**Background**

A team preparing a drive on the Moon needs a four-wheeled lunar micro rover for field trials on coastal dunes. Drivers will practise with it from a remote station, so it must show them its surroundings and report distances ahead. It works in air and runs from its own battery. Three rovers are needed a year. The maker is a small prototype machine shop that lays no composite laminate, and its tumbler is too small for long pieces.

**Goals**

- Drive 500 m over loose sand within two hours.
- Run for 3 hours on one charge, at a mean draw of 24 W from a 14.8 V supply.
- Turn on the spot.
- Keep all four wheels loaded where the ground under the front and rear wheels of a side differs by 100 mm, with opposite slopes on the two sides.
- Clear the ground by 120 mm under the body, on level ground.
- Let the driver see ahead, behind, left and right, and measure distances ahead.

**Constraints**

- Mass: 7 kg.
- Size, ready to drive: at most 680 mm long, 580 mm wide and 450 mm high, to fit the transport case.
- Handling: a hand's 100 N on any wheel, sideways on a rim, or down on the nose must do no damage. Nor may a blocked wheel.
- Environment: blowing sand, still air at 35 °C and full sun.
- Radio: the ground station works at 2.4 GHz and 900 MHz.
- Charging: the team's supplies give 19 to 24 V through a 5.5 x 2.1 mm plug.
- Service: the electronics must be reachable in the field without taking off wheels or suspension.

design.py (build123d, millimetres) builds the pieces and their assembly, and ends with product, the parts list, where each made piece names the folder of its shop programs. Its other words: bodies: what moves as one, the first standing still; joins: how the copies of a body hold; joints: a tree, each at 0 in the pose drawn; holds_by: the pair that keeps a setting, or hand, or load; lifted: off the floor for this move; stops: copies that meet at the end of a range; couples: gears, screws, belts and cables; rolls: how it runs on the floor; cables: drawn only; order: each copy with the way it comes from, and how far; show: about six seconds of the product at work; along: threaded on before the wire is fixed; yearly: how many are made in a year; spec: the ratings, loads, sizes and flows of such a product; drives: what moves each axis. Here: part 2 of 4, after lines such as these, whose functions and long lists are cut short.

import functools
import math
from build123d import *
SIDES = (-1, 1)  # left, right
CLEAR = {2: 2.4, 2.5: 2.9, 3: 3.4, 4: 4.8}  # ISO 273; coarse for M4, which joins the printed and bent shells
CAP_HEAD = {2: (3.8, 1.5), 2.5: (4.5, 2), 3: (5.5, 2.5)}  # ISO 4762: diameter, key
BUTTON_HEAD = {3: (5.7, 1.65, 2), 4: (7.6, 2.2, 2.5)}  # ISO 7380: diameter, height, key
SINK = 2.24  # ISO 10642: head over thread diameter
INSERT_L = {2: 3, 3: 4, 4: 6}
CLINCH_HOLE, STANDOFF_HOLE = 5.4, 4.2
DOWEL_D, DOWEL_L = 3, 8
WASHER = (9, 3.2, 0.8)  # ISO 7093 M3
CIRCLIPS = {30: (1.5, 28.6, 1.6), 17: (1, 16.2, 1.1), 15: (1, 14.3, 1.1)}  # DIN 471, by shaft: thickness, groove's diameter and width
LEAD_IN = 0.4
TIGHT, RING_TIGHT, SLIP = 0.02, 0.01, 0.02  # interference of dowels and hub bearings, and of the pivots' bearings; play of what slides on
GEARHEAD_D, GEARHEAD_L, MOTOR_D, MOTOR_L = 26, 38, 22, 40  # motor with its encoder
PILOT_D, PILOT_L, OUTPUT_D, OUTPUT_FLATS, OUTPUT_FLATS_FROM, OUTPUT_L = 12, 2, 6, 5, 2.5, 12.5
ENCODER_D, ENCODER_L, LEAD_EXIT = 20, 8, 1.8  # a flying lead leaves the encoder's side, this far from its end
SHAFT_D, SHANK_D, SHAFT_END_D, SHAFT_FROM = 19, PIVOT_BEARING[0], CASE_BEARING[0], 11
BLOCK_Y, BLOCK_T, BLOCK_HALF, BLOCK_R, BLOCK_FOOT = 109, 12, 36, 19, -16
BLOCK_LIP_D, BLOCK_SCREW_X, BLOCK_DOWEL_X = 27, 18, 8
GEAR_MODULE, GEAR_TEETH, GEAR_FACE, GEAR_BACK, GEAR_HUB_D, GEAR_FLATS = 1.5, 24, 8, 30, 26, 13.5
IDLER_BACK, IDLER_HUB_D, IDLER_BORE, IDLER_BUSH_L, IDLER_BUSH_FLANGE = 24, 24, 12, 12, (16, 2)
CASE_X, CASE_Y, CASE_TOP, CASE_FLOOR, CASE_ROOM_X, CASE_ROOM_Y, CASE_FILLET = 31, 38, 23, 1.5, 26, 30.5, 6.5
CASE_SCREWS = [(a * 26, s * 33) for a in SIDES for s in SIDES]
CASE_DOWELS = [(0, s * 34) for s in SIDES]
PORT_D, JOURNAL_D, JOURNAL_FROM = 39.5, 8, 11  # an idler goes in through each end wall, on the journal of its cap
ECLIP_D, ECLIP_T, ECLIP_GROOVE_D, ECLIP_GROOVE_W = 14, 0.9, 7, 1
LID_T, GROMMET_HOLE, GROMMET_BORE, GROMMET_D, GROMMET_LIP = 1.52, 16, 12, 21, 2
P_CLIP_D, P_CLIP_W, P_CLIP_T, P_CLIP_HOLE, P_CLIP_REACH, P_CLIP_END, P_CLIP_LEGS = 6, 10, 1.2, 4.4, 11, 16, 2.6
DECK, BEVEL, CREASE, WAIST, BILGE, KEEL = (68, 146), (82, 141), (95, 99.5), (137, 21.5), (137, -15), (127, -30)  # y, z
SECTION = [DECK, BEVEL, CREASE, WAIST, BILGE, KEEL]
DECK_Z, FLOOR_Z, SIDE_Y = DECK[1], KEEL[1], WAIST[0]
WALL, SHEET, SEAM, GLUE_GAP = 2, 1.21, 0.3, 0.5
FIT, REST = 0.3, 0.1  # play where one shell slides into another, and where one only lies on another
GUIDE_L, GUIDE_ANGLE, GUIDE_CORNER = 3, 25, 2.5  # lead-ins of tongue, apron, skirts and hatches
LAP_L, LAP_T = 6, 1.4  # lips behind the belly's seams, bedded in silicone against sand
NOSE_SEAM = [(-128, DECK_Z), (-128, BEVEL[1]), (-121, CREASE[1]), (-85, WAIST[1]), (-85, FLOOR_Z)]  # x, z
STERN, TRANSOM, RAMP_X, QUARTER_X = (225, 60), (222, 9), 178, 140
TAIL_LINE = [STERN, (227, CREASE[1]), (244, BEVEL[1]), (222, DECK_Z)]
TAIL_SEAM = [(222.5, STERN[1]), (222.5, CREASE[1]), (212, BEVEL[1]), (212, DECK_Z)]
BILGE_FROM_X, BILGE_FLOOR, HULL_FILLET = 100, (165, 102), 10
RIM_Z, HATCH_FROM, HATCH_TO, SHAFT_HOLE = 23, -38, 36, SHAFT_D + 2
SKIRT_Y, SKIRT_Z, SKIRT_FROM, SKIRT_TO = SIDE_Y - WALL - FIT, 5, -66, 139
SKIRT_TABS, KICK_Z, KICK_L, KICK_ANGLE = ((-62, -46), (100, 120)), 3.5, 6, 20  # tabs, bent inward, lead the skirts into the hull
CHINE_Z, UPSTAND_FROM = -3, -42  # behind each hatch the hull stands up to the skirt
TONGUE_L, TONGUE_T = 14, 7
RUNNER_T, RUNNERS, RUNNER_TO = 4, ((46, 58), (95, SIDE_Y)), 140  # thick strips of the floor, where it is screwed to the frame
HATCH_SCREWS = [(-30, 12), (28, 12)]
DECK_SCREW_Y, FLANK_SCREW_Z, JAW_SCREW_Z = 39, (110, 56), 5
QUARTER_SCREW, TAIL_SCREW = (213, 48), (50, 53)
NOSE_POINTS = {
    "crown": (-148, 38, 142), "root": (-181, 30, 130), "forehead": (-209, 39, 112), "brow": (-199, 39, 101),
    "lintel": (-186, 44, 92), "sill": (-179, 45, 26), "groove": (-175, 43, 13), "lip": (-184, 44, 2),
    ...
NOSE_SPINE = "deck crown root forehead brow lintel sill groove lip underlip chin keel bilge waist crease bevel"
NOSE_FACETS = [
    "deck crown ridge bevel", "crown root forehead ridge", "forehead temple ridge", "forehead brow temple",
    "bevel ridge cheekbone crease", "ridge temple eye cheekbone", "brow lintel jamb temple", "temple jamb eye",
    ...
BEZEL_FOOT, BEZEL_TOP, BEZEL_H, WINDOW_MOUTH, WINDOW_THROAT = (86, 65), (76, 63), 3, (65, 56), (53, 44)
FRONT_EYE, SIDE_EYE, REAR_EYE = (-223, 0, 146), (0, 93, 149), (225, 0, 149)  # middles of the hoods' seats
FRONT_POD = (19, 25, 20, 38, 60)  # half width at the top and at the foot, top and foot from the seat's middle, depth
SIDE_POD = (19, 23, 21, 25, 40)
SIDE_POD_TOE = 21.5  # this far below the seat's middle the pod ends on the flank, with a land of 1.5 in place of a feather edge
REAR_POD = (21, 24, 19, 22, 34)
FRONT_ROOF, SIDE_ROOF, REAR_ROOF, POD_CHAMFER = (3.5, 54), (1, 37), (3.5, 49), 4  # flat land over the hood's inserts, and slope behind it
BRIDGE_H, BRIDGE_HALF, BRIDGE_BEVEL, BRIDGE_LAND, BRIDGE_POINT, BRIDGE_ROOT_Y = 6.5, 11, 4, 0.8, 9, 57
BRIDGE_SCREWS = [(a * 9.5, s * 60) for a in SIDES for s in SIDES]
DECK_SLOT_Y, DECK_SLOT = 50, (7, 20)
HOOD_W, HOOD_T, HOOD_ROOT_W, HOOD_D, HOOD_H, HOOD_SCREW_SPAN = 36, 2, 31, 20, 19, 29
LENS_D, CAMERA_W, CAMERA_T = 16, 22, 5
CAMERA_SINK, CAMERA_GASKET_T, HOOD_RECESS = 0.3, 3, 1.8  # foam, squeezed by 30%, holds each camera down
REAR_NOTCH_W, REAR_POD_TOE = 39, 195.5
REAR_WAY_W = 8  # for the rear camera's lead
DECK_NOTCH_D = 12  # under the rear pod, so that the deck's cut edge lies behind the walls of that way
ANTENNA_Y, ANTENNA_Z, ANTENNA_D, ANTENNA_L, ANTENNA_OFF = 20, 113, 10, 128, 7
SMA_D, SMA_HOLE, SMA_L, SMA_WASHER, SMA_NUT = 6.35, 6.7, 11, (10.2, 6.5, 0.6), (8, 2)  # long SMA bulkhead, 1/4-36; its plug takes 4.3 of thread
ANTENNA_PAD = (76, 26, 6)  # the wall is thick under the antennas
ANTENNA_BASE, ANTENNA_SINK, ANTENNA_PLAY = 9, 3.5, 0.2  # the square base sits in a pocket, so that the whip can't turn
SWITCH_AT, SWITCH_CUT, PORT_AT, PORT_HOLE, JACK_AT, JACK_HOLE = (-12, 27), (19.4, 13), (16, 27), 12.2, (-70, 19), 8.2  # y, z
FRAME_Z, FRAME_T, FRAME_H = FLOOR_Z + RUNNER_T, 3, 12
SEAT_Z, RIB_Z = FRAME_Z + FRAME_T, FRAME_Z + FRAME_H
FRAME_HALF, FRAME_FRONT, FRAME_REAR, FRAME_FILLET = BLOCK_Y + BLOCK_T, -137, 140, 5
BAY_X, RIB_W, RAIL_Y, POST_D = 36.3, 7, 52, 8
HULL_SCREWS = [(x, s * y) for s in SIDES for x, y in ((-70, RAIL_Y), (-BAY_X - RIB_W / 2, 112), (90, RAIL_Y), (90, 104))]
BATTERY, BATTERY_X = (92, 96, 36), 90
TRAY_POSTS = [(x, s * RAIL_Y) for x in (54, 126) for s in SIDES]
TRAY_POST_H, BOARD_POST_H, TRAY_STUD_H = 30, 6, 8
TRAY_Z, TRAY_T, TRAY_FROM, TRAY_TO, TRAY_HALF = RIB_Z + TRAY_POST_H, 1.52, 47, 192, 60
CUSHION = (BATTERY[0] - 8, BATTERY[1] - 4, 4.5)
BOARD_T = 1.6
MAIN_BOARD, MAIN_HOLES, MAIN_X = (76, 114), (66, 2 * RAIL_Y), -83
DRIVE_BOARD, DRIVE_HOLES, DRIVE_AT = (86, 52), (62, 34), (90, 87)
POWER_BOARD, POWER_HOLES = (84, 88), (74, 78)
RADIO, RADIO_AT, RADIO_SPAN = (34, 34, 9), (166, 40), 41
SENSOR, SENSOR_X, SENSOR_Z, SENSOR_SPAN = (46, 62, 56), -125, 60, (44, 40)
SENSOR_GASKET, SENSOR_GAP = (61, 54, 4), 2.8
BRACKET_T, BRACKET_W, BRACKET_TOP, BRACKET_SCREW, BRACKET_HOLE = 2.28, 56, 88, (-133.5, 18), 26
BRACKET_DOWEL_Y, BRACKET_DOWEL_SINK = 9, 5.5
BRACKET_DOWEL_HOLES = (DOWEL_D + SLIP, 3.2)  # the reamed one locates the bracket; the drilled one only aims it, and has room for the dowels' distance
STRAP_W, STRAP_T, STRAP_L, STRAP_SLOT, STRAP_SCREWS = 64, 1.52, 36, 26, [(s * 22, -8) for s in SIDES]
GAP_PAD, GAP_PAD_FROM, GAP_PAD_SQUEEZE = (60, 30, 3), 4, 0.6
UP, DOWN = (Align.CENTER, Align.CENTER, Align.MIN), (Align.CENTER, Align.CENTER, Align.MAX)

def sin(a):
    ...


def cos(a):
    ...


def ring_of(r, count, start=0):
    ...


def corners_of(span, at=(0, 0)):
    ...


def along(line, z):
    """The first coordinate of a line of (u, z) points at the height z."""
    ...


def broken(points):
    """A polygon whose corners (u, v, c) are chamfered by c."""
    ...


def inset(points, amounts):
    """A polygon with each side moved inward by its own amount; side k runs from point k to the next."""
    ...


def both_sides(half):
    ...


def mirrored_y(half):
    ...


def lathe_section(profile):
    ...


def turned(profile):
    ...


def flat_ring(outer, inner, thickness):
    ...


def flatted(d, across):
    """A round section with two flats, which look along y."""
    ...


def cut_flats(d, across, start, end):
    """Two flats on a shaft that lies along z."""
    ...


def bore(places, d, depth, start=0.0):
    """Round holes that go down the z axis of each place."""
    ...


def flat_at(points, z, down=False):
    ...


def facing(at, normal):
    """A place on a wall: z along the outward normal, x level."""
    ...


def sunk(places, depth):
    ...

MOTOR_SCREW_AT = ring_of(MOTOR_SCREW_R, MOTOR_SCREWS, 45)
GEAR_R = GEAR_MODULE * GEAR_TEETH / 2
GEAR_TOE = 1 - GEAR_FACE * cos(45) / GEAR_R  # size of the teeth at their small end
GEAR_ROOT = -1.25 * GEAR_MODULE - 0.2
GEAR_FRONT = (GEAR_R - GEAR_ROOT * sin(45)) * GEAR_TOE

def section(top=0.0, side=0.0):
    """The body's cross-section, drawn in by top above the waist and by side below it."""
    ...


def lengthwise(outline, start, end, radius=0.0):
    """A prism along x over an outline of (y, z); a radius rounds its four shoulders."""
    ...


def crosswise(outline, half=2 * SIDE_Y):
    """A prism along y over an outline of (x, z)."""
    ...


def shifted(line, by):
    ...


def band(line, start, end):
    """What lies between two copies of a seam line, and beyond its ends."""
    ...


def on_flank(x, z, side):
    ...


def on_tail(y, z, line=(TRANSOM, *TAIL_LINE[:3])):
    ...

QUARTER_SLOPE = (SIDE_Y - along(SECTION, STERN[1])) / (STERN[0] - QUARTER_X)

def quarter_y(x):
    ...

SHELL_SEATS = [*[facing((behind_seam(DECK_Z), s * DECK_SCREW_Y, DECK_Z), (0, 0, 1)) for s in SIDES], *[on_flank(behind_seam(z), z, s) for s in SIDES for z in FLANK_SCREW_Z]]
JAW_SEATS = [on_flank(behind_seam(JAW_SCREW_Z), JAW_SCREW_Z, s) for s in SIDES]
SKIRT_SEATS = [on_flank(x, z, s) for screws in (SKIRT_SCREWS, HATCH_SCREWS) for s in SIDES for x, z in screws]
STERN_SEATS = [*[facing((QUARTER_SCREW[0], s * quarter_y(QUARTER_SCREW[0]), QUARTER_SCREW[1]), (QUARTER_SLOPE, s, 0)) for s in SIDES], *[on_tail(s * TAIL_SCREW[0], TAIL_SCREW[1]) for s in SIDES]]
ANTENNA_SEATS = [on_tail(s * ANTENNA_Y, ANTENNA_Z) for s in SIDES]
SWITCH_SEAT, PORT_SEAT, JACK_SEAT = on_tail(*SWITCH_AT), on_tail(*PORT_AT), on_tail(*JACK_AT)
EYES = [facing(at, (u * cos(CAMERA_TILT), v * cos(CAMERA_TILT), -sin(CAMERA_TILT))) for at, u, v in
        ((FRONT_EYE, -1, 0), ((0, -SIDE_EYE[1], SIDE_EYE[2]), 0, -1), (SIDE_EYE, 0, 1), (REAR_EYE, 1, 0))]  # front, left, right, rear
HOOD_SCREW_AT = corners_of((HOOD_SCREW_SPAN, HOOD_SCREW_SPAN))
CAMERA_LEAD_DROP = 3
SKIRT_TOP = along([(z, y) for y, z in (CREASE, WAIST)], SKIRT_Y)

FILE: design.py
UPSTAND_Z, HATCH_T = SKIRT_Z - FIT, SIDE_Y - SKIRT_Y
KICK_END = (SKIRT_Y - KICK_L * sin(KICK_ANGLE), KICK_Z - KICK_L * cos(KICK_ANGLE))
SHELL_LINE = both_sides([KICK_END, (SKIRT_Y, KICK_Z), (SKIRT_Y, SKIRT_TOP), CREASE, BEVEL, DECK])
SHELL_HEM_Z = SKIRT_TOP + 1.5
SHELL_NOTCH = (12, 11)  # half width and top of the notch over the half-shaft


def skirt_edge(foot):
    """A skirt's lower edge from front to rear, with tabs that reach down to a height."""
    front, rear = [[(start, SKIRT_Z), (start, foot), (end, foot), (end, SKIRT_Z)] for start, end in SKIRT_TABS]
    notch = both_sides([(-SHELL_NOTCH[0], SKIRT_Z), (-SHELL_NOTCH[0], SHELL_NOTCH[1])])
    return [(SKIRT_FROM, SKIRT_Z + GUIDE_CORNER), (SKIRT_FROM + GUIDE_CORNER, SKIRT_Z), *front, *notch, *rear, (SKIRT_TO - GUIDE_CORNER, SKIRT_Z), (SKIRT_TO, SKIRT_Z + GUIDE_CORNER)]


def quarter_x(z):
    return along([(QUARTER_X, WAIST[1]), STERN], z)


SHELL_RAKE = [(quarter_x(SHELL_HEM_Z) - 2, SHELL_HEM_Z), (TAIL_SEAM[0][0] - SEAM, along([(z, quarter_x(z) - 2) for z in (0, 100)], TAIL_SEAM[0][0] - SEAM))]
SHELL_EDGE = [
    *shifted(NOSE_SEAM[:3], SEAM), (along(NOSE_SEAM, SHELL_HEM_Z) + SEAM, SHELL_HEM_Z), (SKIRT_FROM, SHELL_HEM_Z), *skirt_edge(KICK_END[1]), (SKIRT_TO, SHELL_HEM_Z),
    *SHELL_RAKE, *shifted(TAIL_SEAM[1:], -SEAM)]
DECK_END = SHELL_EDGE[-1][0]


def bent_section(line, t, plane):
    """A strip of sheet that lies to the left of a line, with an inside radius of its thickness at each corner."""
    with BuildSketch(plane) as strip:
        with BuildLine():
            ends = [(a[0] - t * (q[1] - p[1]) / math.dist(p, q), a[1] + t * (q[0] - p[0]) / math.dist(p, q)) for a, p, q in ((line[0], *line[:2]), (line[-1], *line[-2:]))]
            inner = [ends[0], *inset(line, [t] * (len(line) - 1) + [0])[1:-1], ends[1]]
            Polyline(*line, *reversed(inner), close=True)
        make_face()
        for a, b, c, b_in in zip(line, line[1:], line[2:], inner[1:]):
            left = (b[0] - a[0]) * (c[1] - b[1]) > (b[1] - a[1]) * (c[0] - b[0])
            for at, radius in ((b, t + t * left), (b_in, 2 * t - t * left)):
                fillet(strip.vertices().sort_by_distance(at)[0], radius)
    return strip.sketch


def make_upper_shell():
    with BuildPart() as shell:
        extrude(bent_section(SHELL_LINE, SHEET, Plane.YZ), amount=STERN[0], both=True)
        front, rear, skirt = shifted(NOSE_SEAM[:4], SEAM), shifted(TAIL_SEAM, -SEAM), skirt_edge(FLOOR_Z)
        add(crosswise([(front[0][0], DECK_Z + 5), *front[1:], (front[3][0], skirt[0][1]), *skirt, (rear[0][0], skirt[-1][1]), *rear[1:3], (rear[3][0], DECK_Z + 5)]), mode=Mode.INTERSECT)
        for s in SIDES:  # ahead of the skirt and behind it the flanks end at the hull's rim
            flank = Plane(on_flank(0, SHELL_HEM_Z, s))
            for edge in ([(SKIRT_FROM, SHELL_HEM_Z), (NOSE_SEAM[0][0], SHELL_HEM_Z)], [(SKIRT_TO, SHELL_HEM_Z), *SHELL_RAKE, (STERN[0], SHELL_RAKE[1][1])]):
                corners = [(x * flank.x_dir.X, (z - SHELL_HEM_Z) / flank.y_dir.Z) for x, z in edge]
                with BuildSketch(flank):
                    Polygon(*corners, (corners[-1][0], -30), (corners[0][0], -30), align=None)
                extrude(amount=15, both=True, mode=Mode.SUBTRACT)
        bore(sunk(SHELL_SEATS, -1), CLEAR[4], SHEET + 2)
        bore(SKIRT_SEATS, CLINCH_HOLE, WALL + SHEET + 1)
        bore(flat_at(BRIDGE_SCREWS, DECK_Z), CLEAR[3], SHEET)
        bore(flat_at([(DECK_END, 0)], DECK_Z), DECK_NOTCH_D, SHEET)
        with BuildSketch(Plane.XY.offset(DECK_Z)):  # ways for the side cameras' leads
            with Locations(*[(0, s * DECK_SLOT_Y) for s in SIDES]):
                SlotOverall(DECK_SLOT[1], DECK_SLOT[0], rotation=90)
        extrude(amount=-SHEET, mode=Mode.SUBTRACT)
    return shell.part


def faceted(points):
    """The nose's skin over the points of one side: flat facets across the middle, flat or twisted ones beside it."""
    at = lambda name, s: Vector(points[name][0], s * points[name][1], points[name][2])
    spine = NOSE_SPINE.split()
    loops = [[at(a, -1), at(a, 1), at(b, 1), at(b, -1)] for a, b in zip(spine, spine[1:] + spine[:1])]
    loops += [[at(name, s) for name in facet.split()] for s in SIDES for facet in NOSE_FACETS]
    is_flat = lambda p: len(p) == 3 or abs((p[1] - p[0]).cross(p[2] - p[0]).normalized().dot(p[3] - p[0])) < 1e-7
    faces = [Face(Wire.make_polygon(p)) if is_flat(p) else Face.make_surface_from_curves(Edge.make_line(p[0], p[1]), Edge.make_line(p[3], p[2])) for p in loops]
    return Solid(Shell(faces)).fix()


def wall_inside(skin, points):
    """The same points, moved in until each lies a wall's thickness behind all its facets."""
    moved = {}
    for name, p in points.items():
        normals = [f.normal_at(Vector(p)) for f in skin.faces() if any((Vector(v) - Vector(p)).length < 1e-3 for v in f.vertices())]
        step = Vector()
        for _ in range(200):
            worst = max(normals, key=step.dot)
            step -= worst * min(max(step.dot(worst) + WALL, 0), 0.1)
        moved[name] = tuple(Vector(p) + step)
    return moved


def pod(eye, sizes, land, fall):
    """A wedge with a bevelled roof behind a hood's seat."""
    top_half, foot_half, top, foot, depth = sizes
    with BuildPart() as wedge:
        with BuildSketch(Plane(eye)):
            Polygon(*both_sides([(foot_half, -foot), (top_half, top)]), align=None)
        extrude(amount=-depth)
        roof = Vector(0, cos(fall), -sin(fall))
        split(bisect_by=Plane(eye * Plane((0, top, -land), z_dir=roof).location), keep=Keep.BOTTOM)
        for s in SIDES:
            split(bisect_by=Plane(eye * Plane((s * (top_half - POD_CHAMFER), top, -land), z_dir=roof + Vector(0.7 * s, 0, 0)).location), keep=Keep.BOTTOM)
    return wedge.part


def camera_seat(eye):
    """The camera's square pocket and the holes for the hood's inserts."""
    with Locations(eye):
        Box(CAMERA_W + 0.5, CAMERA_W + 0.5, CAMERA_T + CAMERA_SINK, align=(Align.CENTER, Align.CENTER, Align.MAX), mode=Mode.SUBTRACT)
    bore([eye * Pos(*p) for p in HOOD_SCREW_AT], 3, INSERT_L[2] + 1)


def lead_way(eye, depth, drop):
    """The way from a camera's back down into the body."""
    with BuildSketch(Plane(eye * Rot(0, 90, 0))) as way:
        Polygon((CAMERA_T - 1, 0), (depth * 0.7, 0), (depth, -6), (depth, -drop), (CAMERA_T + 2, -drop), (CAMERA_T + 2, -8), (CAMERA_T - 1, -8), align=None)
    extrude(way.sketch, amount=4, both=True, mode=Mode.SUBTRACT)


def on_bed(shape, turn, near, far=0.0):
    """Wide shells are built diagonally, as they lie on the printer's bed; their outermost corners are blunted."""
    with BuildPart() as piece:
        with Locations(turn):
            add(shape)
        box = piece.part.bounding_box()
        for way in ((1, 0, 0), (0, 1, 0)):
            split(bisect_by=Plane(box.min, z_dir=way).offset(near), keep=Keep.TOP)
            if far:
                split(bisect_by=Plane(box.max, z_dir=way).offset(-far), keep=Keep.BOTTOM)
    return piece.part


NOSE_TURN, HULL_TURN = Rot(0, 0, 45), Rot(0, 0, 45) * Rot(0, -90, 0)
WINDOW_SEAT = facing((Vector(NOSE_POINTS["lintel"]) + Vector(NOSE_POINTS["sill"])).project_to_plane(Plane.XZ) / 2,
                     (NOSE_POINTS["sill"][2] - NOSE_POINTS["lintel"][2], 0, NOSE_POINTS["lintel"][0] - NOSE_POINTS["sill"][0]))


def make_nose():
    skin = faceted(NOSE_POINTS)
    room = faceted(wall_inside(skin, NOSE_POINTS))
    under = (SHEET + FIT, WALL + FIT)
    with BuildPart() as tongue:  # it lies under the shell and the hull, and holds their screws
        add(lengthwise(section(*under), NOSE_SEAM[0][0] - 5, 0, 2 * SHEET))
        add(band(NOSE_SEAM, -1, TONGUE_L), mode=Mode.INTERSECT)
        split(bisect_by=Plane.XY.offset(JAW_SCREW_Z - TONGUE_L / 2), keep=Keep.TOP)
        for s in SIDES:
            split(bisect_by=Plane((NOSE_SEAM[-1][0] + TONGUE_L - GUIDE_L, s * SKIRT_Y, 0), z_dir=(sin(GUIDE_ANGLE), s * cos(GUIDE_ANGLE), 0)), keep=Keep.BOTTOM)
    with BuildPart() as mouth:
        opening = [(y, max(z, FLOOR_Z + WALL - 0.1)) for y, z in inset(both_sides(SECTION), [under[0] + TONGUE_T] * 3 + [under[1] + TONGUE_T, WALL + 1, 0, WALL + 1, under[1] + TONGUE_T] + [under[0] + TONGUE_T] * 4)]
        add(lengthwise(opening, NOSE_SEAM[0][0] - 10, 0))
        add(band(NOSE_SEAM, -WALL - 1.5, TONGUE_L + 1), mode=Mode.INTERSECT)
    with BuildPart() as collar:  # the range sensor's gasket bears on it
        with BuildSketch(Plane.YZ.offset(SENSOR_X - SENSOR[0] - SENSOR_GAP)):
            with Locations((0, SENSOR_Z)):
                Rectangle(*SENSOR_GASKET[:2])
        extrude(amount=-15)
        split(bisect_by=Plane(WINDOW_SEAT).offset(-WALL), keep=Keep.BOTTOM)
    with BuildPart() as nose:
        add(skin)
        add(pod(EYES[0], FRONT_POD, *FRONT_ROOF))
        add(room, mode=Mode.SUBTRACT)
        add(tongue.part)
        add(mouth.part, mode=Mode.SUBTRACT)
        add(crosswise([(FRAME_FRONT - 3, FLOOR_Z + WALL - 0.2), (0, FLOOR_Z + WALL - 0.2), (0, 0), (FRAME_FRONT - 3, 0)], RAIL_Y + RIB_W), mode=Mode.SUBTRACT)  # room for the frame
        add(lap(NOSE_SEAM[-1][0], JAW_SCREW_Z - TONGUE_L / 2 + 1))
        window = Plane(WINDOW_SEAT)
        for depth, size in ((-0.5, BEZEL_FOOT), (BEZEL_H, BEZEL_TOP)):
            with BuildSketch(window.offset(depth)):
                Rectangle(*size)
        loft()
        with BuildSketch(window.offset(-1)):
            Rectangle(*WINDOW_MOUTH)
        extrude(amount=-BEZEL_H)
        add(collar.part)
        for depth, size in ((BEZEL_H, WINDOW_MOUTH), (-BEZEL_H, WINDOW_THROAT), (-BEZEL_H - 10, WINDOW_THROAT)):
            with BuildSketch(window.offset(depth)):
                Rectangle(*size)
        loft(ruled=True, mode=Mode.SUBTRACT)
        camera_seat(EYES[0])
        lead_way(EYES[0], 19, 38)
        bore(SHELL_SEATS, 5, under[0] + TONGUE_T + 0.5)
        bore(JAW_SEATS, 5, under[1] + TONGUE_T + 0.5)
    return on_bed(nose.part, NOSE_TURN, 0.7, 2.5)


@functools.cache
def tub(depth):
    """The lower hull's outer form, or what lies at a depth below its skin."""
    bilge = [Vector(BILGE_FROM_X, *BILGE), Vector(TRANSOM[0], quarter_y(TRANSOM[0]), TRANSOM[1]), Vector(*BILGE_FLOOR, FLOOR_Z)]
    walls = [((0, *BILGE), (0, BILGE[1] - KEEL[1], KEEL[0] - BILGE[0])), ((QUARTER_X, SIDE_Y, 0), (QUARTER_SLOPE, 1, 0)), (bilge[0], (bilge[1] - bilge[0]).cross(bilge[2] - bilge[0])),
             ((RAMP_X, 0, FLOOR_Z), (TRANSOM[1] - FLOOR_Z, 0, RAMP_X - TRANSOM[0]))]
    with BuildPart() as form:
        with Locations((50, 0, FLOOR_Z + HULL_FILLET)):
            Box(400, 2 * (SIDE_Y - HULL_FILLET), 140, align=(Align.CENTER, Align.CENTER, Align.MIN))
        for (x, y, z), (u, v, w) in walls:
            for s in SIDES if v else (1,):
                split(bisect_by=Plane((x, s * y, z), z_dir=(u, s * v, w)).offset(-HULL_FILLET), keep=Keep.BOTTOM)
        offset(amount=HULL_FILLET - depth, kind=Kind.ARC)
        split(bisect_by=Plane(SWITCH_SEAT).offset(-depth), keep=Keep.BOTTOM)
    return form.part


def slab(start, end, top):
    return crosswise([(start, FLOOR_Z - 1), (start, top), (end, top), (end, FLOOR_Z - 1)])


def lap(seam, top):
    """A lip on the piece ahead of a seam, which reaches aft over the floor, the bilges and the sides, up to a height."""
    with BuildPart() as root:
        add(tub(WALL - 0.5))
        add(slab(seam - WALL, seam, min(top, -1)), mode=Mode.INTERSECT)
    with BuildPart() as lip:
        add(tub(WALL + FIT))
        add(slab(seam, seam + LAP_L, top), mode=Mode.INTERSECT)
        add(root.part)
        add(tub(WALL + FIT + LAP_T), mode=Mode.SUBTRACT)
    return lip.part


@functools.cache
def hull_wall():
    start, low, high = NOSE_SEAM[-1][0] + SEAM / 2, WAIST[1], SHELL_HEM_Z - SHEET / 2 - REST
    laps = [slab(seam, seam + LAP_L + 1, RIM_Z) for seam in (NOSE_SEAM[-1][0], HATCH_TO)]  # only the plain wall lies under a lip
    with BuildPart() as lips:  # ahead of the shell's skirt and behind it the rim reaches up to the shell's hem
        add(crosswise([(start, low), (start, high), (SKIRT_FROM - SEAM, high), (SKIRT_FROM - SEAM, low)]))
        add(crosswise([(SKIRT_TO + SEAM, low), (SKIRT_TO + SEAM, high), (quarter_x(high) + 1, high), (quarter_x(high) + 1, low)]))
        add(tub(0), mode=Mode.INTERSECT)
        add(lengthwise(section(SHEET, WALL), start - 1, STERN[0]), mode=Mode.SUBTRACT)
    with BuildPart() as runners:
        for s in SIDES:
            for near, far in RUNNERS:
                add(lengthwise([(s * near, FLOOR_Z), (s * far, FLOOR_Z), (s * far, FRAME_Z), (s * near, FRAME_Z)], start, RUNNER_TO))
        add(tub(WALL / 2), mode=Mode.INTERSECT)
        add(laps, mode=Mode.SUBTRACT)
    with BuildPart() as chines:  # the thick floor carries on up the sides, which bear the top
        add(tub(WALL / 2))
        add(tub(RUNNER_T), mode=Mode.SUBTRACT)
        upstand = [(UPSTAND_FROM, CHINE_Z), (UPSTAND_FROM, UPSTAND_Z), (HATCH_TO, UPSTAND_Z), (HATCH_TO, CHINE_Z)]
        add(crosswise([(SKIRT_FROM, FRAME_Z - 1), (SKIRT_FROM, CHINE_Z), *upstand, (BILGE_FROM_X - HULL_FILLET, CHINE_Z), (BILGE_FROM_X - HULL_FILLET, FRAME_Z - 1)]), mode=Mode.INTERSECT)
        Box(2 * STERN[0], 2 * FRAME_HALF, 2 * DECK_Z, mode=Mode.SUBTRACT)
        add(laps, mode=Mode.SUBTRACT)
    with BuildPart() as hull:
        add(tub(0))
        add(tub(WALL), mode=Mode.SUBTRACT)
        add(crosswise([(start, FLOOR_Z - 1), (start, RIM_Z), (quarter_x(RIM_Z), RIM_Z), (quarter_x(STERN[1] - SEAM), STERN[1] - SEAM), (STERN[0] + 5, STERN[1] - SEAM), (STERN[0] + 5, FLOOR_Z - 1)]), mode=Mode.INTERSECT)
        add(lips.part)
        add(runners.part)
        add(chines.part)
        for s in SIDES:  # the rim is bevelled to carry on the flank's slope
            split(bisect_by=Plane(on_flank(0, STERN[1], s)).offset(0.1), keep=Keep.BOTTOM)
        bore(sunk(SKIRT_SEATS + JAW_SEATS + STERN_SEATS, -1), CLEAR[4], WALL + 2)
        bore([facing((0, s * SIDE_Y, 0), (0, s, 0)) for s in SIDES], SHAFT_HOLE, RUNNER_T + 1)
        bore(flat_at(HULL_SCREWS, FLOOR_Z, down=True), CLEAR[3], RUNNER_T)
    return hull.part


def hatch_outline(start, end, foot, top):
    return broken([(start, foot, GUIDE_CORNER), (end, foot, GUIDE_CORNER), (end, top), (start, top)])


def make_front_hull():
    with BuildPart() as fields:  # the hatches' openings, open at the top
        add(crosswise(hatch_outline(HATCH_FROM - SEAM / 2, HATCH_TO + SEAM / 2, -SEAM / 2, DECK_Z)))
        Box(2 * STERN[0], 2 * (SKIRT_Y - FIT), 3 * DECK_Z, mode=Mode.SUBTRACT)
        Box(SHAFT_HOLE, 2 * SIDE_Y, RIM_Z, align=UP)
    with BuildPart() as hull:
        add(hull_wall())
        split(bisect_by=Plane.YZ.offset(HATCH_TO), keep=Keep.BOTTOM)
        add(fields.part, mode=Mode.SUBTRACT)
        add(lap(HATCH_TO, UPSTAND_Z))
    return on_bed(hull.part, HULL_TURN, 0.3)


def make_rear_hull():
    with BuildPart() as hull:
        add(hull_wall())
        split(bisect_by=Plane.YZ.offset(HATCH_TO + SEAM / 2), keep=Keep.TOP)
        bore([PORT_SEAT], PORT_HOLE, WALL + 1)
        bore([JACK_SEAT], JACK_HOLE, WALL + 1)
        with Locations(SWITCH_SEAT):
            Box(*SWITCH_CUT, 2 * WALL + 2, mode=Mode.SUBTRACT)
    return on_bed(hull.part, HULL_TURN, 1)

HATCH_X = (HATCH_FROM + HATCH_TO) / 2


def make_pivot_hatch():
    with BuildPart() as hatch:
        with BuildSketch():
            half = (HATCH_TO - HATCH_FROM - SEAM) / 2
            Polygon(*hatch_outline(-half, half, SEAM / 2, RIM_Z), align=None)
            SlotOverall(SHAFT_HOLE + 2 * abs(HATCH_X), SHAFT_HOLE, mode=Mode.SUBTRACT)
            with Locations(*[(x - HATCH_X, z) for x, z in HATCH_SCREWS]):
                Circle(CLEAR[4] / 2, mode=Mode.SUBTRACT)
        extrude(amount=HATCH_T)
        split(bisect_by=Plane((0, WAIST[1], HATCH_T), z_dir=(0, WAIST[0] - CREASE[0], CREASE[1] - WAIST[1])), keep=Keep.BOTTOM)
    return hatch.part


def make_tail():
    seat, under = Plane(EYES[3]), SHEET + GLUE_GAP
    profile = [(TAIL_SEAM[0][0] - 40, STERN[1]), *TAIL_LINE, (TAIL_SEAM[0][0] - 40, DECK_Z)]
    with BuildPart() as outside:
        add(lengthwise(section(), QUARTER_X, 300))
        add(crosswise(profile), mode=Mode.INTERSECT)
        add(band(TAIL_SEAM, 0, 60), mode=Mode.INTERSECT)
    with BuildPart() as tongue:  # it lies under the shell in elastic glue
        add(lengthwise(section(under, under), QUARTER_X, 300, 2 * SHEET))
        add(band(TAIL_SEAM, -TONGUE_L, 1), mode=Mode.INTERSECT)
        split(bisect_by=Plane.XY.offset(STERN[1]), keep=Keep.TOP)
    with BuildPart() as room:
        add(lengthwise(section(under + WALL, under + WALL), QUARTER_X, 300))
        add(crosswise(inset(profile, [-1, WALL, WALL, WALL, 0, 0])), mode=Mode.INTERSECT)
    with BuildPart() as apron:  # it reaches down inside the hull, and holds the stern's screws
        add(tub(WALL + FIT))
        front, foot = QUARTER_SCREW[0] - TONGUE_L / 2, QUARTER_SCREW[1] - 6
        add(crosswise([(front, foot), (300, foot), (300, STERN[1] + 5), (QUARTER_SCREW[0], STERN[1] + 5), (front, STERN[1] - 2)]), mode=Mode.INTERSECT)
        with Locations((STERN[0] - WALL, 0, STERN[1])):  # its root in the tail's wall
            Box(WALL, 2 * SIDE_Y, 5, align=UP)
        add(lengthwise(section(under + 0.2, under + 0.2), QUARTER_X, 300), mode=Mode.INTERSECT)
        add(tub(WALL + FIT + TONGUE_T), mode=Mode.SUBTRACT)
        for wall in STERN_SEATS[:3]:
            split(bisect_by=Plane(wall * Location((0, foot + GUIDE_L - wall.position.Z, -WALL - FIT), (GUIDE_ANGLE, 0, 0))), keep=Keep.BOTTOM)
    with BuildPart() as cradle:  # the rear pod, and its footing inside the tail
        add(pod(EYES[3], REAR_POD, *REAR_ROOF))
        add(crosswise([(QUARTER_X, 0), (TAIL_SEAM[-1][0], 0), (TAIL_SEAM[-1][0], DECK_Z + REST), (QUARTER_X, DECK_Z + REST)]), mode=Mode.SUBTRACT)
        with BuildSketch():  # the roof ends in a step on the deck
            Polygon(*mirrored_y([(REAR_POD_TOE, REAR_POD[0] - POD_CHAMFER), (REAR_POD_TOE + 16, REAR_POD[0] + 2 * POD_CHAMFER), (300, REAR_POD[0] + 2 * POD_CHAMFER)]), align=None)
        extrude(amount=2 * DECK_Z, dir=(0, 0, 1), mode=Mode.INTERSECT)
        with BuildSketch(Plane.XZ):
            low = REAR_EYE[2] - REAR_POD[3] - 4
            Polygon((TAIL_SEAM[-1][0] - 6, low + 8), (along(TAIL_LINE[:3], low) - 1, low), (TAIL_LINE[2][0] - 1.5, BEVEL[1] - 1), (TAIL_LINE[3][0], DECK_Z - 2), (TAIL_SEAM[-1][0] - 6, DECK_Z - 2), align=None)
        extrude(amount=REAR_NOTCH_W / 2 + WALL, both=True)
    with BuildPart() as tail:
        add(outside.part)
        add(tongue.part)
        add(room.part, mode=Mode.SUBTRACT)
        add(apron.part)
        add(cradle.part)
        with Locations(on_tail(0, ANTENNA_Z) * Pos(0, 0, -1)):
            Box(*ANTENNA_PAD[:2], ANTENNA_PAD[2] - 1, align=(Align.CENTER, Align.CENTER, Align.MAX))
        with BuildSketch(seat):  # the notch that the rear camera looks out of
            Rectangle(REAR_NOTCH_W, HOOD_W + 2)
        extrude(amount=40, mode=Mode.SUBTRACT)
        camera_seat(EYES[3])
        with Locations(EYES[3] * Pos(0, -CAMERA_LEAD_DROP - 15, -CAMERA_T - 5)):
            Box(REAR_WAY_W, 34, 11, mode=Mode.SUBTRACT)  # way for the camera's lead
        with Locations((TAIL_SEAM[-1][0] - TONGUE_L / 2, 0, DECK_Z - under - WALL)):  # under the tongue the way is open to the front
            Box(REAR_WAY_W, REAR_WAY_W, TONGUE_L, align=DOWN, mode=Mode.SUBTRACT)
        bore(sunk(ANTENNA_SEATS, -1), SMA_HOLE, ANTENNA_PAD[2] + 1)
        with Locations(*ANTENNA_SEATS):
            Box(ANTENNA_BASE + ANTENNA_PLAY, ANTENNA_BASE + ANTENNA_PLAY, 2 * ANTENNA_SINK, mode=Mode.SUBTRACT)
        bore(STERN_SEATS, 5, WALL + FIT + TONGUE_T + 0.5)
    return tail.part


def make_camera_bridge():
    with BuildPart() as bridge:
        for z, more in ((DECK_Z - 1, BRIDGE_BEVEL), (DECK_Z + BRIDGE_LAND, BRIDGE_BEVEL), (DECK_Z + BRIDGE_H, 0)):
            with BuildSketch(Plane.XY.offset(z)):
                half, end = BRIDGE_HALF + more, BRIDGE_ROOT_Y + 12
                Polygon((half, -end), (half, end), (-half, end), (-half, BRIDGE_ROOT_Y - 12), (-half - BRIDGE_POINT, 0), (-half, 12 - BRIDGE_ROOT_Y), (-half, -end), align=None)
        loft(ruled=True)
        for eye in EYES[1:3]:
            with BuildPart(mode=Mode.PRIVATE) as ear:
                add(pod(eye, (*SIDE_POD[:4], SIDE_POD[4] + 25), *SIDE_ROOF))
                for s in SIDES:  # the pods narrow toward the bridge
                    split(bisect_by=Plane(eye * Plane((s * SIDE_POD[1], -SIDE_POD[3], 0), z_dir=(s, 0.06, -0.15)).location), keep=Keep.BOTTOM)
                split(bisect_by=Plane(eye * Plane((0, -SIDE_POD_TOE, 0), z_dir=(0, 1, 0)).location), keep=Keep.TOP)
            add(ear.part)
        add(lengthwise(section(-REST / 2, -REST / 2), -50, 50), mode=Mode.SUBTRACT)
        for s, eye in zip(SIDES, EYES[1:3]):
            camera_seat(eye)
            with Locations((0, s * (SIDE_EYE[1] - CAMERA_T + DECK_SLOT_Y - DECK_SLOT[1] / 2) / 2, DECK_Z + BRIDGE_H - 1.5)):  # way for the lead
                Box(6, SIDE_EYE[1] - CAMERA_T - DECK_SLOT_Y + DECK_SLOT[1] / 2 + 2, 12, align=(Align.CENTER, Align.CENTER, Align.MAX), mode=Mode.SUBTRACT)
        bore(flat_at(BRIDGE_SCREWS, DECK_Z, down=True), 4, INSERT_L[3] + 1.3)
    return bridge.part


def make_lens_hood():
    with BuildPart() as hood:
        with BuildSketch():
            RectangleRounded(HOOD_W, HOOD_W, 2)
        extrude(amount=HOOD_T)
        with BuildSketch(Plane.XY.offset(HOOD_T)):
            RectangleRounded(HOOD_ROOT_W, HOOD_ROOT_W, 3)
        with BuildSketch(Plane.XY.offset(HOOD_H)):
            RectangleRounded(HOOD_D, HOOD_D, HOOD_D / 2 - 0.5)
        loft(ruled=True)
        bore(flat_at([(0, 0)], HOOD_H), LENS_D + 0.5, HOOD_H)
        bore(flat_at([(0, 0)], 0, down=True), CAMERA_W + 1, HOOD_RECESS)
        with Locations(*flat_at(HOOD_SCREW_AT, HOOD_H)):
            CounterBoreHole(CLEAR[2] / 2, 2.4, HOOD_H - HOOD_T, HOOD_H)
    return hood.part


def make_camera_gasket():
    return flat_ring(CAMERA_W, LENS_D, CAMERA_GASKET_T)


def make_sensor_gasket():
    """Foam between the range sensor and the nose, which keeps sand out of the window."""
    with BuildPart() as gasket:
        with BuildSketch():
            RectangleRounded(*SENSOR_GASKET[:2], 3)
            RectangleRounded(*WINDOW_THROAT, 1, mode=Mode.SUBTRACT)
        extrude(amount=SENSOR_GASKET[2])
    return gasket.part


# ================================================================ frame and fittings
RIB_X, RAIL_IN, RAIL_OUT = BAY_X + RIB_W, RAIL_Y - RIB_W / 2, RAIL_Y + RIB_W / 2
MAIN_POSTS = corners_of(MAIN_HOLES, (MAIN_X, 0))
DRIVE_POSTS = [p for s in SIDES for p in corners_of(DRIVE_HOLES, (DRIVE_AT[0], s * DRIVE_AT[1]))]
BRACKET_SCREWS = [(BRACKET_SCREW[0], s * BRACKET_SCREW[1]) for s in SIDES]
BRACKET_DOWELS = [(BRACKET_SCREW[0], s * BRACKET_DOWEL_Y) for s in SIDES]
BLOCK_SCREWS = [(a * BLOCK_SCREW_X, s * (BLOCK_Y + BLOCK_T / 2)) for s in SIDES for a in SIDES]
BLOCK_DOWELS = [(a * BLOCK_DOWEL_X, s * (BLOCK_Y + BLOCK_T / 2)) for s in SIDES for a in SIDES]
FRAME_POSTS = DRIVE_POSTS + [p for p in HULL_SCREWS if p[0] > 0 and abs(p[1]) > RAIL_OUT]
FRAME_THREADS = HULL_SCREWS + TRAY_POSTS + MAIN_POSTS + DRIVE_POSTS + BRACKET_SCREWS
FRAME_WINDOWS = [  # middle and size: under the main board, the battery, the gears, the half-shafts and the drive boards
    (((FRAME_FRONT + RIB_W - RIB_X) / 2, 0), (-FRAME_FRONT - RIB_W - RIB_X - 2, 2 * RAIL_IN - 2)), ((BATTERY_X, 0), (BATTERY[0] - 14, BATTERY[1] - 14)), ((0, 0), (2 * CASE_ROOM_X - 2, 2 * CASE_ROOM_Y - 2)),
    *[window for s in SIDES for window in (((0, s * (CASE_Y + BLOCK_Y) / 2), (2 * BAY_X - 4, BLOCK_Y - CASE_Y - 4)), ((DRIVE_AT[0], s * (DRIVE_AT[1] - 9)), (DRIVE_HOLES[0] - 11, DRIVE_HOLES[1] + 6)))]]


@functools.cache
def frame_floor():
    wing = DRIVE_AT[1] + DRIVE_HOLES[1] / 2 + POST_D / 2 + 0.5
    wing_root, wing_end = RIB_X + 2 * (FRAME_HALF - wing), DRIVE_AT[0] + DRIVE_HOLES[0] / 2 + POST_D / 2 + 0.5
    with BuildSketch() as floor:
        Polygon(*mirrored_y([(FRAME_FRONT, RAIL_OUT), (-RIB_X, RAIL_OUT), (-RIB_X, FRAME_HALF), (RIB_X, FRAME_HALF), (wing_root, wing), (wing_end, wing), (wing_end, RAIL_OUT), (FRAME_REAR, RAIL_OUT)]), align=None)
        fillet([v for v in floor.vertices() if math.dist((v.X, abs(v.Y)), (wing_end, wing)) < 0.01], POST_D / 2)
        fillet([v for v in floor.vertices() if min(math.dist((v.X, abs(v.Y)), p) for p in ((-RIB_X, RAIL_OUT), (wing_root, wing), (wing_end, RAIL_OUT))) < 0.01], FRAME_FILLET)
        for at, size in FRAME_WINDOWS:
            with Locations(at):
                RectangleRounded(*size, 8, mode=Mode.SUBTRACT)
    return floor.sketch


@functools.cache
def frame_ribs():
    with BuildSketch() as ribs:
        with Locations(*[(a * (BAY_X + RIB_W / 2), 0) for a in SIDES]):
            Rectangle(RIB_W, 2 * FRAME_HALF)
        with Locations(((FRAME_FRONT - RIB_X) / 2, 0)):
            Rectangle(-FRAME_FRONT - RIB_X, 2 * RAIL_OUT)
            with Locations((RIB_W / 2, 0)):
                RectangleRounded(-FRAME_FRONT - RIB_X - RIB_W, 2 * RAIL_IN, FRAME_FILLET, mode=Mode.SUBTRACT)
        with Locations(((FRAME_REAR + RIB_X) / 2, 0)):
            Rectangle(FRAME_REAR - RIB_X, 2 * RAIL_OUT)
        with Locations((BATTERY_X, 0)):
            RectangleRounded(2 * (BATTERY_X - RIB_X), 2 * RAIL_IN, FRAME_FILLET, mode=Mode.SUBTRACT)
        fillet([v for v in ribs.vertices() if math.dist((abs(v.X), abs(v.Y)), (RIB_X, RAIL_OUT)) < 0.01], FRAME_FILLET)
        with Locations(*FRAME_POSTS):
            Circle(POST_D / 2)
        add(frame_floor(), mode=Mode.INTERSECT)
    return ribs.sketch


def make_frame():
    with BuildPart() as frame:
        extrude(frame_floor(), amount=FRAME_T)
        extrude(frame_ribs(), amount=FRAME_H, dir=(0, 0, 1))
        bore(flat_at(FRAME_THREADS, FRAME_H), 3, FRAME_H)
        bore(flat_at(BLOCK_DOWELS + CASE_DOWELS, FRAME_T), DOWEL_D - TIGHT, FRAME_T)
        bore(flat_at(BRACKET_DOWELS, FRAME_H), DOWEL_D - TIGHT, BRACKET_DOWEL_SINK + 0.5)
        with Locations(*flat_at(BLOCK_SCREWS + CASE_SCREWS, 0, down=True)):
            CounterSinkHole(CLEAR[3] / 2, SINK * 3 / 2, FRAME_T, 90)
    return frame.part


POWER_POSTS = corners_of(POWER_HOLES, (BATTERY_X, 0))
RADIO_POSTS = [(RADIO_AT[0] + a * RADIO_SPAN / 2, s * RADIO_AT[1]) for s in SIDES for a in SIDES]


@functools.cache
def tray_outline():
    with BuildSketch() as outline:
        with Locations(((TRAY_FROM + TRAY_TO) / 2, 0)):
            RectangleRounded(TRAY_TO - TRAY_FROM, 2 * TRAY_HALF, 5)
        with Locations((TRAY_TO, 0)):  # the leads of the battery and the tail pass here
            RectangleRounded(2 * (TRAY_TO - FRAME_REAR + 2), 2 * RADIO_AT[1] - RADIO[1], 8, mode=Mode.SUBTRACT)
        with Locations(*TRAY_POSTS):
            Circle(CLEAR[3] / 2, mode=Mode.SUBTRACT)
        with Locations(*POWER_POSTS, *RADIO_POSTS):
            Circle(STANDOFF_HOLE / 2, mode=Mode.SUBTRACT)
    return outline.sketch


def make_battery_tray():
    with BuildPart() as tray:
        extrude(tray_outline(), amount=TRAY_T)
    return tray.part


def make_battery_cushion():
    with BuildPart() as cushion:
        with BuildSketch():
            RectangleRounded(*CUSHION[:2], 5)
        extrude(amount=CUSHION[2])
    return cushion.part


BRACKET_LINE = [(FRAME_FRONT - 2, RIB_Z), (SENSOR_X + BRACKET_T, RIB_Z), (SENSOR_X + BRACKET_T, BRACKET_TOP)]
SENSOR_SEATS = [facing((SENSOR_X + BRACKET_T, y, z), (1, 0, 0)) for y, z in corners_of(SENSOR_SPAN, (0, SENSOR_Z))]


def make_sensor_bracket():
    with BuildPart() as bracket:
        extrude(bent_section(BRACKET_LINE, BRACKET_T, Plane.XZ), amount=BRACKET_W / 2, both=True)
        bore(flat_at(BRACKET_SCREWS, RIB_Z + BRACKET_T), CLEAR[3], BRACKET_T)
        for at, d in zip(BRACKET_DOWELS, BRACKET_DOWEL_HOLES):
            bore(flat_at([at], RIB_Z + BRACKET_T), d, BRACKET_T)
        bore(SENSOR_SEATS, CLEAR[3], BRACKET_T)
        bore([facing((SENSOR_X + BRACKET_T, 0, SENSOR_Z), (1, 0, 0))], BRACKET_HOLE, BRACKET_T)  # for the sensor's lead
    return bracket.part


FLANK_ANGLE = math.degrees(math.atan2(WAIST[0] - CREASE[0], CREASE[1] - WAIST[1]))
STRAP_Y = BLOCK_Y + BLOCK_T + STRAP_T
STRAP_KNEE = along([(z, y) for y, z in (CREASE, WAIST)], STRAP_Y + (SHEET + GAP_PAD[2] - GAP_PAD_SQUEEZE) / cos(FLANK_ANGLE))
STRAP_LINE = [(STRAP_Y, BLOCK_FOOT), (STRAP_Y, STRAP_KNEE), (STRAP_Y - STRAP_L * sin(FLANK_ANGLE), STRAP_KNEE + STRAP_L * cos(FLANK_ANGLE))]
STRAP_SEATS = [facing((x, STRAP_Y, z), (0, 1, 0)) for x, z in STRAP_SCREWS]
GAP_PAD_SEAT = facing((0, STRAP_Y, STRAP_KNEE), (0, cos(FLANK_ANGLE), sin(FLANK_ANGLE))) * Pos(0, GAP_PAD_FROM + GAP_PAD[1] / 2)


def make_heat_strap():
    """Drawn on the right side; its fork goes down over the half-shaft."""
    with BuildPart() as strap:
        extrude(bent_section(STRAP_LINE, STRAP_T, Plane.YZ), amount=STRAP_W / 2, both=True)
        with BuildSketch(Plane.XZ):
            SlotCenterPoint((0, BLOCK_FOOT), (0, 0), STRAP_SLOT)
        extrude(amount=-SIDE_Y, mode=Mode.SUBTRACT)
        bore(STRAP_SEATS, CLEAR[3], STRAP_T)
    return strap.part


BOARD_CORNER, BOARD_HOLE = 3, 3.2


def bare_board(size, holes):
    with BuildPart() as board:
        with BuildSketch():
            RectangleRounded(*size, BOARD_CORNER)
            with Locations(*corners_of(holes)):
                Circle(BOARD_HOLE / 2, mode=Mode.SUBTRACT)
        extrude(amount=BOARD_T)
    return board.part


def make_main_board():
    return bare_board(MAIN_BOARD, MAIN_HOLES)


def make_drive_board():
    return bare_board(DRIVE_BOARD, DRIVE_HOLES)


def make_power_board():
    return bare_board(POWER_BOARD, POWER_HOLES)


# ================================================================ bought parts
def socket_screw(d, length, head, key, top):
    """A screw whose head is a profile of (r, z) from the shank to the axis."""
    with BuildPart() as screw:
        revolve(lathe_section([(0, -length), (d / 2, -length, 0.12 * d), *head]), axis=Axis.Z)
        with BuildSketch(Plane.XY.offset(top)):
            RegularPolygon(key / 2, 6, major_radius=False)
        extrude(amount=-0.35 * d, mode=Mode.SUBTRACT)
    return screw.part


@functools.cache
def make_cap_screw(d, length):
    across, key = CAP_HEAD[d]
    return socket_screw(d, length, [(d / 2, 0), (across / 2, 0), (across / 2, d, 0.1 * d), (0, d)], key, d)


@functools.cache
def make_button_screw(d, length):
    across, high, key = BUTTON_HEAD[d]
    dome = [(across / 2 * r, high * z) for r, z in ((1, 0), (1, 0.15), (0.91, 0.4), (0.7, 0.75), (0.42, 1), (0, 1))]
    return socket_screw(d, length, [(d / 2, 0), *dome], key, high)


@functools.cache
def make_sunk_screw(d, length):
    return socket_screw(d, length, [(d / 2, (1 - SINK) * d / 2), (SINK * d / 2, 0), (0, 0)], 0.6 * d, 0)


def make_dowel(d, length):
    return turned([(0, 0), (d / 2, 0, 0.3), (d / 2, length, 0.3), (0, length)])


def make_washer(size=WASHER):
    return flat_ring(*size)


def make_p_clip():
    """Drawn closed: the leads run along y above the origin, and the screw stands at +x."""
    loop = P_CLIP_D / 2 + P_CLIP_T
    with BuildPart() as clip:
        with BuildSketch(Plane.XZ):
            with Locations((0, loop)):
                Circle(loop)
            Rectangle(P_CLIP_END, P_CLIP_LEGS, align=(Align.MIN, Align.MIN))
            with Locations((0, loop)):
                Circle(P_CLIP_D / 2, mode=Mode.SUBTRACT)
        extrude(amount=P_CLIP_W / 2, both=True)
        bore(flat_at([(P_CLIP_REACH, 0)], P_CLIP_LEGS), P_CLIP_HOLE, P_CLIP_LEGS)
        fillet(clip.edges().filter_by(Axis.Z).group_by(Axis.X)[-1], 0.4 * P_CLIP_W)
    return clip.part


def make_insert(d):
    return turned([(d / 2, -INSERT_L[d]), (d / 2 + 0.5, -INSERT_L[d]), (d / 2 + 0.5, 0), (d / 2, 0)])


def make_clinch_nut():
    return turned([(2, -0.9), (CLINCH_HOLE / 2, -0.9), (CLINCH_HOLE / 2, 0), (3.95, 0), (3.95, 2), (2, 2)])


def make_clinch_standoff():
    return turned([(1.5, 0), (STANDOFF_HOLE / 2, 0), (STANDOFF_HOLE / 2, TRAY_STUD_H), (1.5, TRAY_STUD_H)])


STUD_L = 6


def make_standoff(height):
    with BuildPart() as standoff:
        with BuildSketch():
            RegularPolygon(2.75, 6, major_radius=False, rotation=30)
        extrude(amount=height)
        Cylinder(1.5, STUD_L, align=DOWN)
        bore(flat_at([(0, 0)], height), 3, min(height - 1.5, 8))
    return standoff.part


def make_nut(d, across, high):
    with BuildPart() as nut:
        with BuildSketch():
            RegularPolygon(across / 2, 6, major_radius=False)
            Circle(d / 2, mode=Mode.SUBTRACT)
        extrude(amount=high)
    return nut.part


def bearing_split(size):
    return size[0] + 0.32 * (size[1] - size[0])


def make_inner_ring(size):
    return turned([(size[0] / 2, 0, 0.3), (bearing_split(size) / 2, 0), (bearing_split(size) / 2, size[2]), (size[0] / 2, size[2], 0.3)])


def make_outer_ring(size):
    """With its shields, which lie below the rings' faces."""
    shield, land, outer, wide = bearing_split(size) / 2 + 0.05, size[1] / 2 - 1.6, size[1] / 2, size[2]
    return turned([(shield, 0.4), (land, 0.4), (land, 0), (outer, 0, 0.3), (outer, wide, 0.3), (land, wide), (land, wide - 0.4), (shield, wide - 0.4)])


CIRCLIP_FORMS = {30: (3.5, 5, 4.2, 2), 17: (2.3, 3.8, 3.3, 1.7), 15: (2.2, 3.6, 3.3, 1.7)}  # width at the back and at the lugs, gap, holes for the pliers


def make_circlip(d):
    (thick, root, _), (back, lug, gap, hole) = CIRCLIPS[d], CIRCLIP_FORMS[d]
    inner, across = root / 2, gap / 2 + hole
    with BuildPart() as ring:
        with BuildSketch():
            with Locations((0, 0.2 * back)):
                Circle(inner + 0.8 * back)
            Rectangle(gap + 4 * hole, inner + 2 * lug, align=(Align.CENTER, Align.MAX))
            Circle(inner + lug, mode=Mode.INTERSECT)
            Circle(inner, mode=Mode.SUBTRACT)
            Rectangle(gap, inner + 2 * lug, align=(Align.CENTER, Align.MAX), mode=Mode.SUBTRACT)
            with Locations(*[(s * across, -math.sqrt((inner + lug - hole) ** 2 - across ** 2)) for s in SIDES]):
                Circle(hole / 2, mode=Mode.SUBTRACT)
        extrude(amount=thick)
    return ring.part


def make_grommet():
    """The lid lies from z = 0 upward."""
    outer, hole, inner, top = GROMMET_D / 2, GROMMET_HOLE / 2, GROMMET_BORE / 2, LID_T + GROMMET_LIP
    return turned([(inner, -GROMMET_LIP, LEAD_IN), (outer, -GROMMET_LIP, 0.8), (outer, 0), (hole, 0), (hole, LID_T), (outer, LID_T), (outer, top, 0.8), (inner, top, LEAD_IN)])


def make_gap_pad():
    with BuildPart() as pad:
        Box(*GAP_PAD, align=UP)
    return pad.part


def make_e_clip():
    with BuildPart() as clip:
        with BuildSketch():
            Circle(ECLIP_D / 2)
            Circle(ECLIP_GROOVE_D / 2, mode=Mode.SUBTRACT)
            Polygon(*mirrored_y([(0, 0.41 * ECLIP_GROOVE_D), (ECLIP_GROOVE_D / 2, 0.41 * ECLIP_GROOVE_D), (ECLIP_D, 0.55 * ECLIP_GROOVE_D)]), align=None, mode=Mode.SUBTRACT)
        extrude(amount=ECLIP_T)
    return clip.part


MOTOR_THREAD, OUTPUT_ROOT = 6, 6


def make_gearmotor():
    """Gearhead, brushless motor and encoder; the mounting face lies on z = 0, and the lead leaves toward +y."""
    tail = -GEARHEAD_L - MOTOR_L
    with BuildPart() as motor:
        revolve(lathe_section([(0, tail), (ENCODER_D / 2, tail, 0.2), (ENCODER_D / 2, tail + ENCODER_L), (MOTOR_D / 2, tail + ENCODER_L), (MOTOR_D / 2, -GEARHEAD_L), (GEARHEAD_D / 2, -GEARHEAD_L, 1),
                               (GEARHEAD_D / 2, 0, 0.6), (PILOT_D / 2 - 0.02, 0), (PILOT_D / 2 - 0.02, PILOT_L, 0.3), (0, PILOT_L)]), axis=Axis.Z)
        bore(flat_at([(0, 0)], PILOT_L), OUTPUT_D + 0.06, PILOT_L + OUTPUT_ROOT + 0.05)
        bore(flat_at(MOTOR_SCREW_AT, 0), 2.5, MOTOR_THREAD)
    return motor.part


def make_gearmotor_shaft():
    with BuildPart() as shaft:
        revolve(lathe_section([(0, -OUTPUT_ROOT), (OUTPUT_D / 2, -OUTPUT_ROOT), (OUTPUT_D / 2, OUTPUT_L, 0.3), (0, OUTPUT_L)]), axis=Axis.Z)
        cut_flats(OUTPUT_D, OUTPUT_FLATS, OUTPUT_FLATS_FROM, OUTPUT_L)
    return shaft.part


def on_back_cone(rise):
    """(r, z) at a height above the pitch circle, on the teeth's large end; the cones' apex is the origin."""
    return GEAR_R + rise * cos(45), GEAR_R - rise * sin(45)


def gear_gap():
    """One gap between two teeth, with involute flanks on the back cone and 0.1 of backlash."""
    pitch_r = GEAR_R / cos(45)
    involute = lambda r: (lambda a: math.tan(a) - a)(math.acos(min(1, pitch_r * cos(20) / r)))
    half = lambda rise: (pitch_r + rise) * ((math.pi * GEAR_MODULE / 4 + 0.05) / pitch_r + involute(pitch_r + rise) - involute(pitch_r))
    flank = [(half(rise), *on_back_cone(rise)) for rise in (k * GEAR_MODULE for k in (-1.25, -0.5, 0, 0.5, 1.15))]
    outline = [Vector(r, y, z) for y, r, z in flank] + [Vector(r, -y, z) for y, r, z in reversed(flank)]
    return Solid.make_loft([Wire.make_polygon([p * size for p in outline]) for size in (GEAR_TOE - 0.05, 1.05)], ruled=True)


def mitre_gear(hole, hub_d, back):
    tip, heel, root = on_back_cone(GEAR_MODULE), on_back_cone(-2 * GEAR_MODULE), on_back_cone(GEAR_ROOT)
    toe = lambda p: (p[0] * GEAR_TOE, p[1] * GEAR_TOE)
    gap = gear_gap()
    with BuildPart() as gear:
        revolve(lathe_section([(hole / 2, GEAR_FRONT), toe(root), toe(tip), tip, heel, (hub_d / 2, heel[1]), (hub_d / 2, back, LEAD_IN), (hole / 2, back, LEAD_IN)]), axis=Axis.Z)
        with PolarLocations(0, GEAR_TEETH):
            add(gap, mode=Mode.SUBTRACT)
    return gear.part


def make_idler_gear():
    return mitre_gear(IDLER_BORE, IDLER_HUB_D, IDLER_BACK)


def make_side_gear():
    blank = mitre_gear(GEAR_FLATS - 0.1, GEAR_HUB_D, GEAR_BACK)
    with BuildPart() as gear:
        add(blank)
        extrude(flatted(SHAFT_END_D, GEAR_FLATS), amount=GEAR_BACK, mode=Mode.SUBTRACT)
    return gear.part


def make_idler_bush():
    flange, thick = IDLER_BUSH_FLANGE
    return turned([(JOURNAL_D / 2, thick - IDLER_BUSH_L), (IDLER_BORE / 2, thick - IDLER_BUSH_L, 0.3), (IDLER_BORE / 2, 0), (flange / 2, 0), (flange / 2, thick), (JOURNAL_D / 2, thick, 0.3)])


def make_camera():
    """A board camera in a square case, with a wide-angle M12 lens."""
    front = CAMERA_SINK + HOOD_H + 0.5
    with BuildPart() as camera:
        with BuildSketch():
            RectangleRounded(CAMERA_W, CAMERA_W, 1.5)
        extrude(amount=-CAMERA_T)
        revolve(lathe_section([(0, 0), (LENS_D / 2, 0), (LENS_D / 2, front, 0.5), (LENS_D / 2 - 2, front), (LENS_D / 4, front - 1.5), (LENS_D / 7, front - 0.8), (0, front - 0.5)]), axis=Axis.Z)
    return camera.part


SENSOR_THREADS, SENSOR_THREAD = corners_of(SENSOR_SPAN[::-1]), 7


def make_range_sensor():
    """A time-of-flight camera: its back lies on z = 0, and x points up; the lens stands above the emitter's window."""
    deep, wide, high = SENSOR
    with BuildPart() as sensor:
        with BuildSketch():
            RectangleRounded(high, wide, 3)
        extrude(amount=deep)
        with Locations((10, 0, deep)):
            Cylinder(9, 3, align=UP)
        bore(flat_at([(10, 0)], deep + 3), 12, 2)
        with Locations((-11, 0, deep)):
            Box(12, 22, 1.5, align=UP)
        bore(flat_at(SENSOR_THREADS, 0, down=True), 3, SENSOR_THREAD)
    return sensor.part


def make_battery():
    with BuildPart() as pack:
        with BuildSketch():
            RectangleRounded(*BATTERY[:2], 6)
        extrude(amount=BATTERY[2])
        chamfer(pack.faces().sort_by(Axis.Z)[-1].edges(), 1.5)
    return pack.part


def make_radio():
    with BuildPart() as radio:
        with BuildSketch():
            RectangleRounded(RADIO_SPAN + 7, RADIO[1], 2)
            with Locations(*[(a * RADIO_SPAN / 2, 0) for a in SIDES]):
                Circle(BOARD_HOLE / 2, mode=Mode.SUBTRACT)
        extrude(amount=BOARD_T)
        Box(RADIO[0], RADIO[1] - 4, RADIO[2], align=UP)
    return radio.part


def make_antenna():
    """A sleeved whip on a right-angle SMA bulkhead with a square base, whose stud points to -z."""
    with BuildPart() as antenna:
        Cylinder(SMA_D / 2, SMA_L, align=DOWN)
        Box(ANTENNA_BASE, ANTENNA_BASE, ANTENNA_SINK + ANTENNA_OFF, align=UP)
        with Locations(Location((0, -ANTENNA_D / 2 - 1, ANTENNA_SINK + ANTENNA_OFF), (-90, 0, 0))):
            Cylinder(ANTENNA_D / 2, ANTENNA_L + ANTENNA_D / 2 + 1, align=UP)
        fillet(antenna.edges().sort_by(Axis.Y)[-1], 2)
    return antenna.part


SWITCH_RIM, SWITCH_DEPTH, SWITCH_TABS = (21, 15, 2), 12.5, 7.5


def make_switch():
    with BuildPart() as switch:
        Box(*SWITCH_RIM, align=UP)
        Box(SWITCH_CUT[0] - 0.5, SWITCH_CUT[1] - 0.3, SWITCH_DEPTH, align=DOWN)
        with BuildSketch(Plane.XZ):  # snap wedges
            end = SWITCH_CUT[0] / 2 - 0.3
            for s in SIDES:
                Polygon((s * end, -WALL + 0.3), (s * (end + 0.85), -WALL - 0.6), (s * end, -8), align=None)
        extrude(amount=3, both=True)
        with BuildSketch(Plane.XZ):  # the rocker, switched on
            Polygon((-8, 1), (8, 1), (8, 2.3), (0, 2.8), (-7.5, 5.3), align=None)
        extrude(amount=5.5, both=True)
        with Locations((0, 0, -SWITCH_DEPTH), (7, 0, -SWITCH_DEPTH)):
            Box(0.8, 4.8, SWITCH_TABS, align=DOWN)
    return switch.part


PORT_BACK, JACK_BACK = 10, 13

def make_service_port():
    """GX12 panel socket; the panel's back lies on z = 0."""
    with BuildPart() as port:
        revolve(lathe_section([(0, -PORT_BACK), (3.2, -PORT_BACK), (3.2, -6.5), (6, -6.5), (6, -2), (7.5, -2), (7.5, 0), (6, 0), (6, 9.5, 0.4), (4.8, 9.5), (4.8, 1), (0, 1)]), axis=Axis.Z)
        with Locations((0, 0, 1), *[(x, y, 1) for x, y in ring_of(2.7, 5)]):
            Cylinder(0.45, 6, align=UP)
    return port.part


def make_charge_jack():
    return turned([(0, -JACK_BACK), (3.25, -JACK_BACK), (3.25, -8), (4, -8), (4, 0), (5, 0), (5, 2), (2.85, 2), (2.85, -7), (1, -7), (1, 0), (0, 0)])


# ================================================================ places
def outward(side):
    """Looking at one side of the rover: y is up, and z points away from the middle."""
    return Plane((0, 0, 0), x_dir=(-side, 0, 0), z_dir=(0, side, 0)).location


def at_height(places, z):
    return [place * Pos(0, 0, z) for place in places]


def each(places, points, z=0.0, down=False):
    return [place * spot for place in places for spot in flat_at(points, z, down)]


def on_body(places):
    return [BODY * place for place in places]
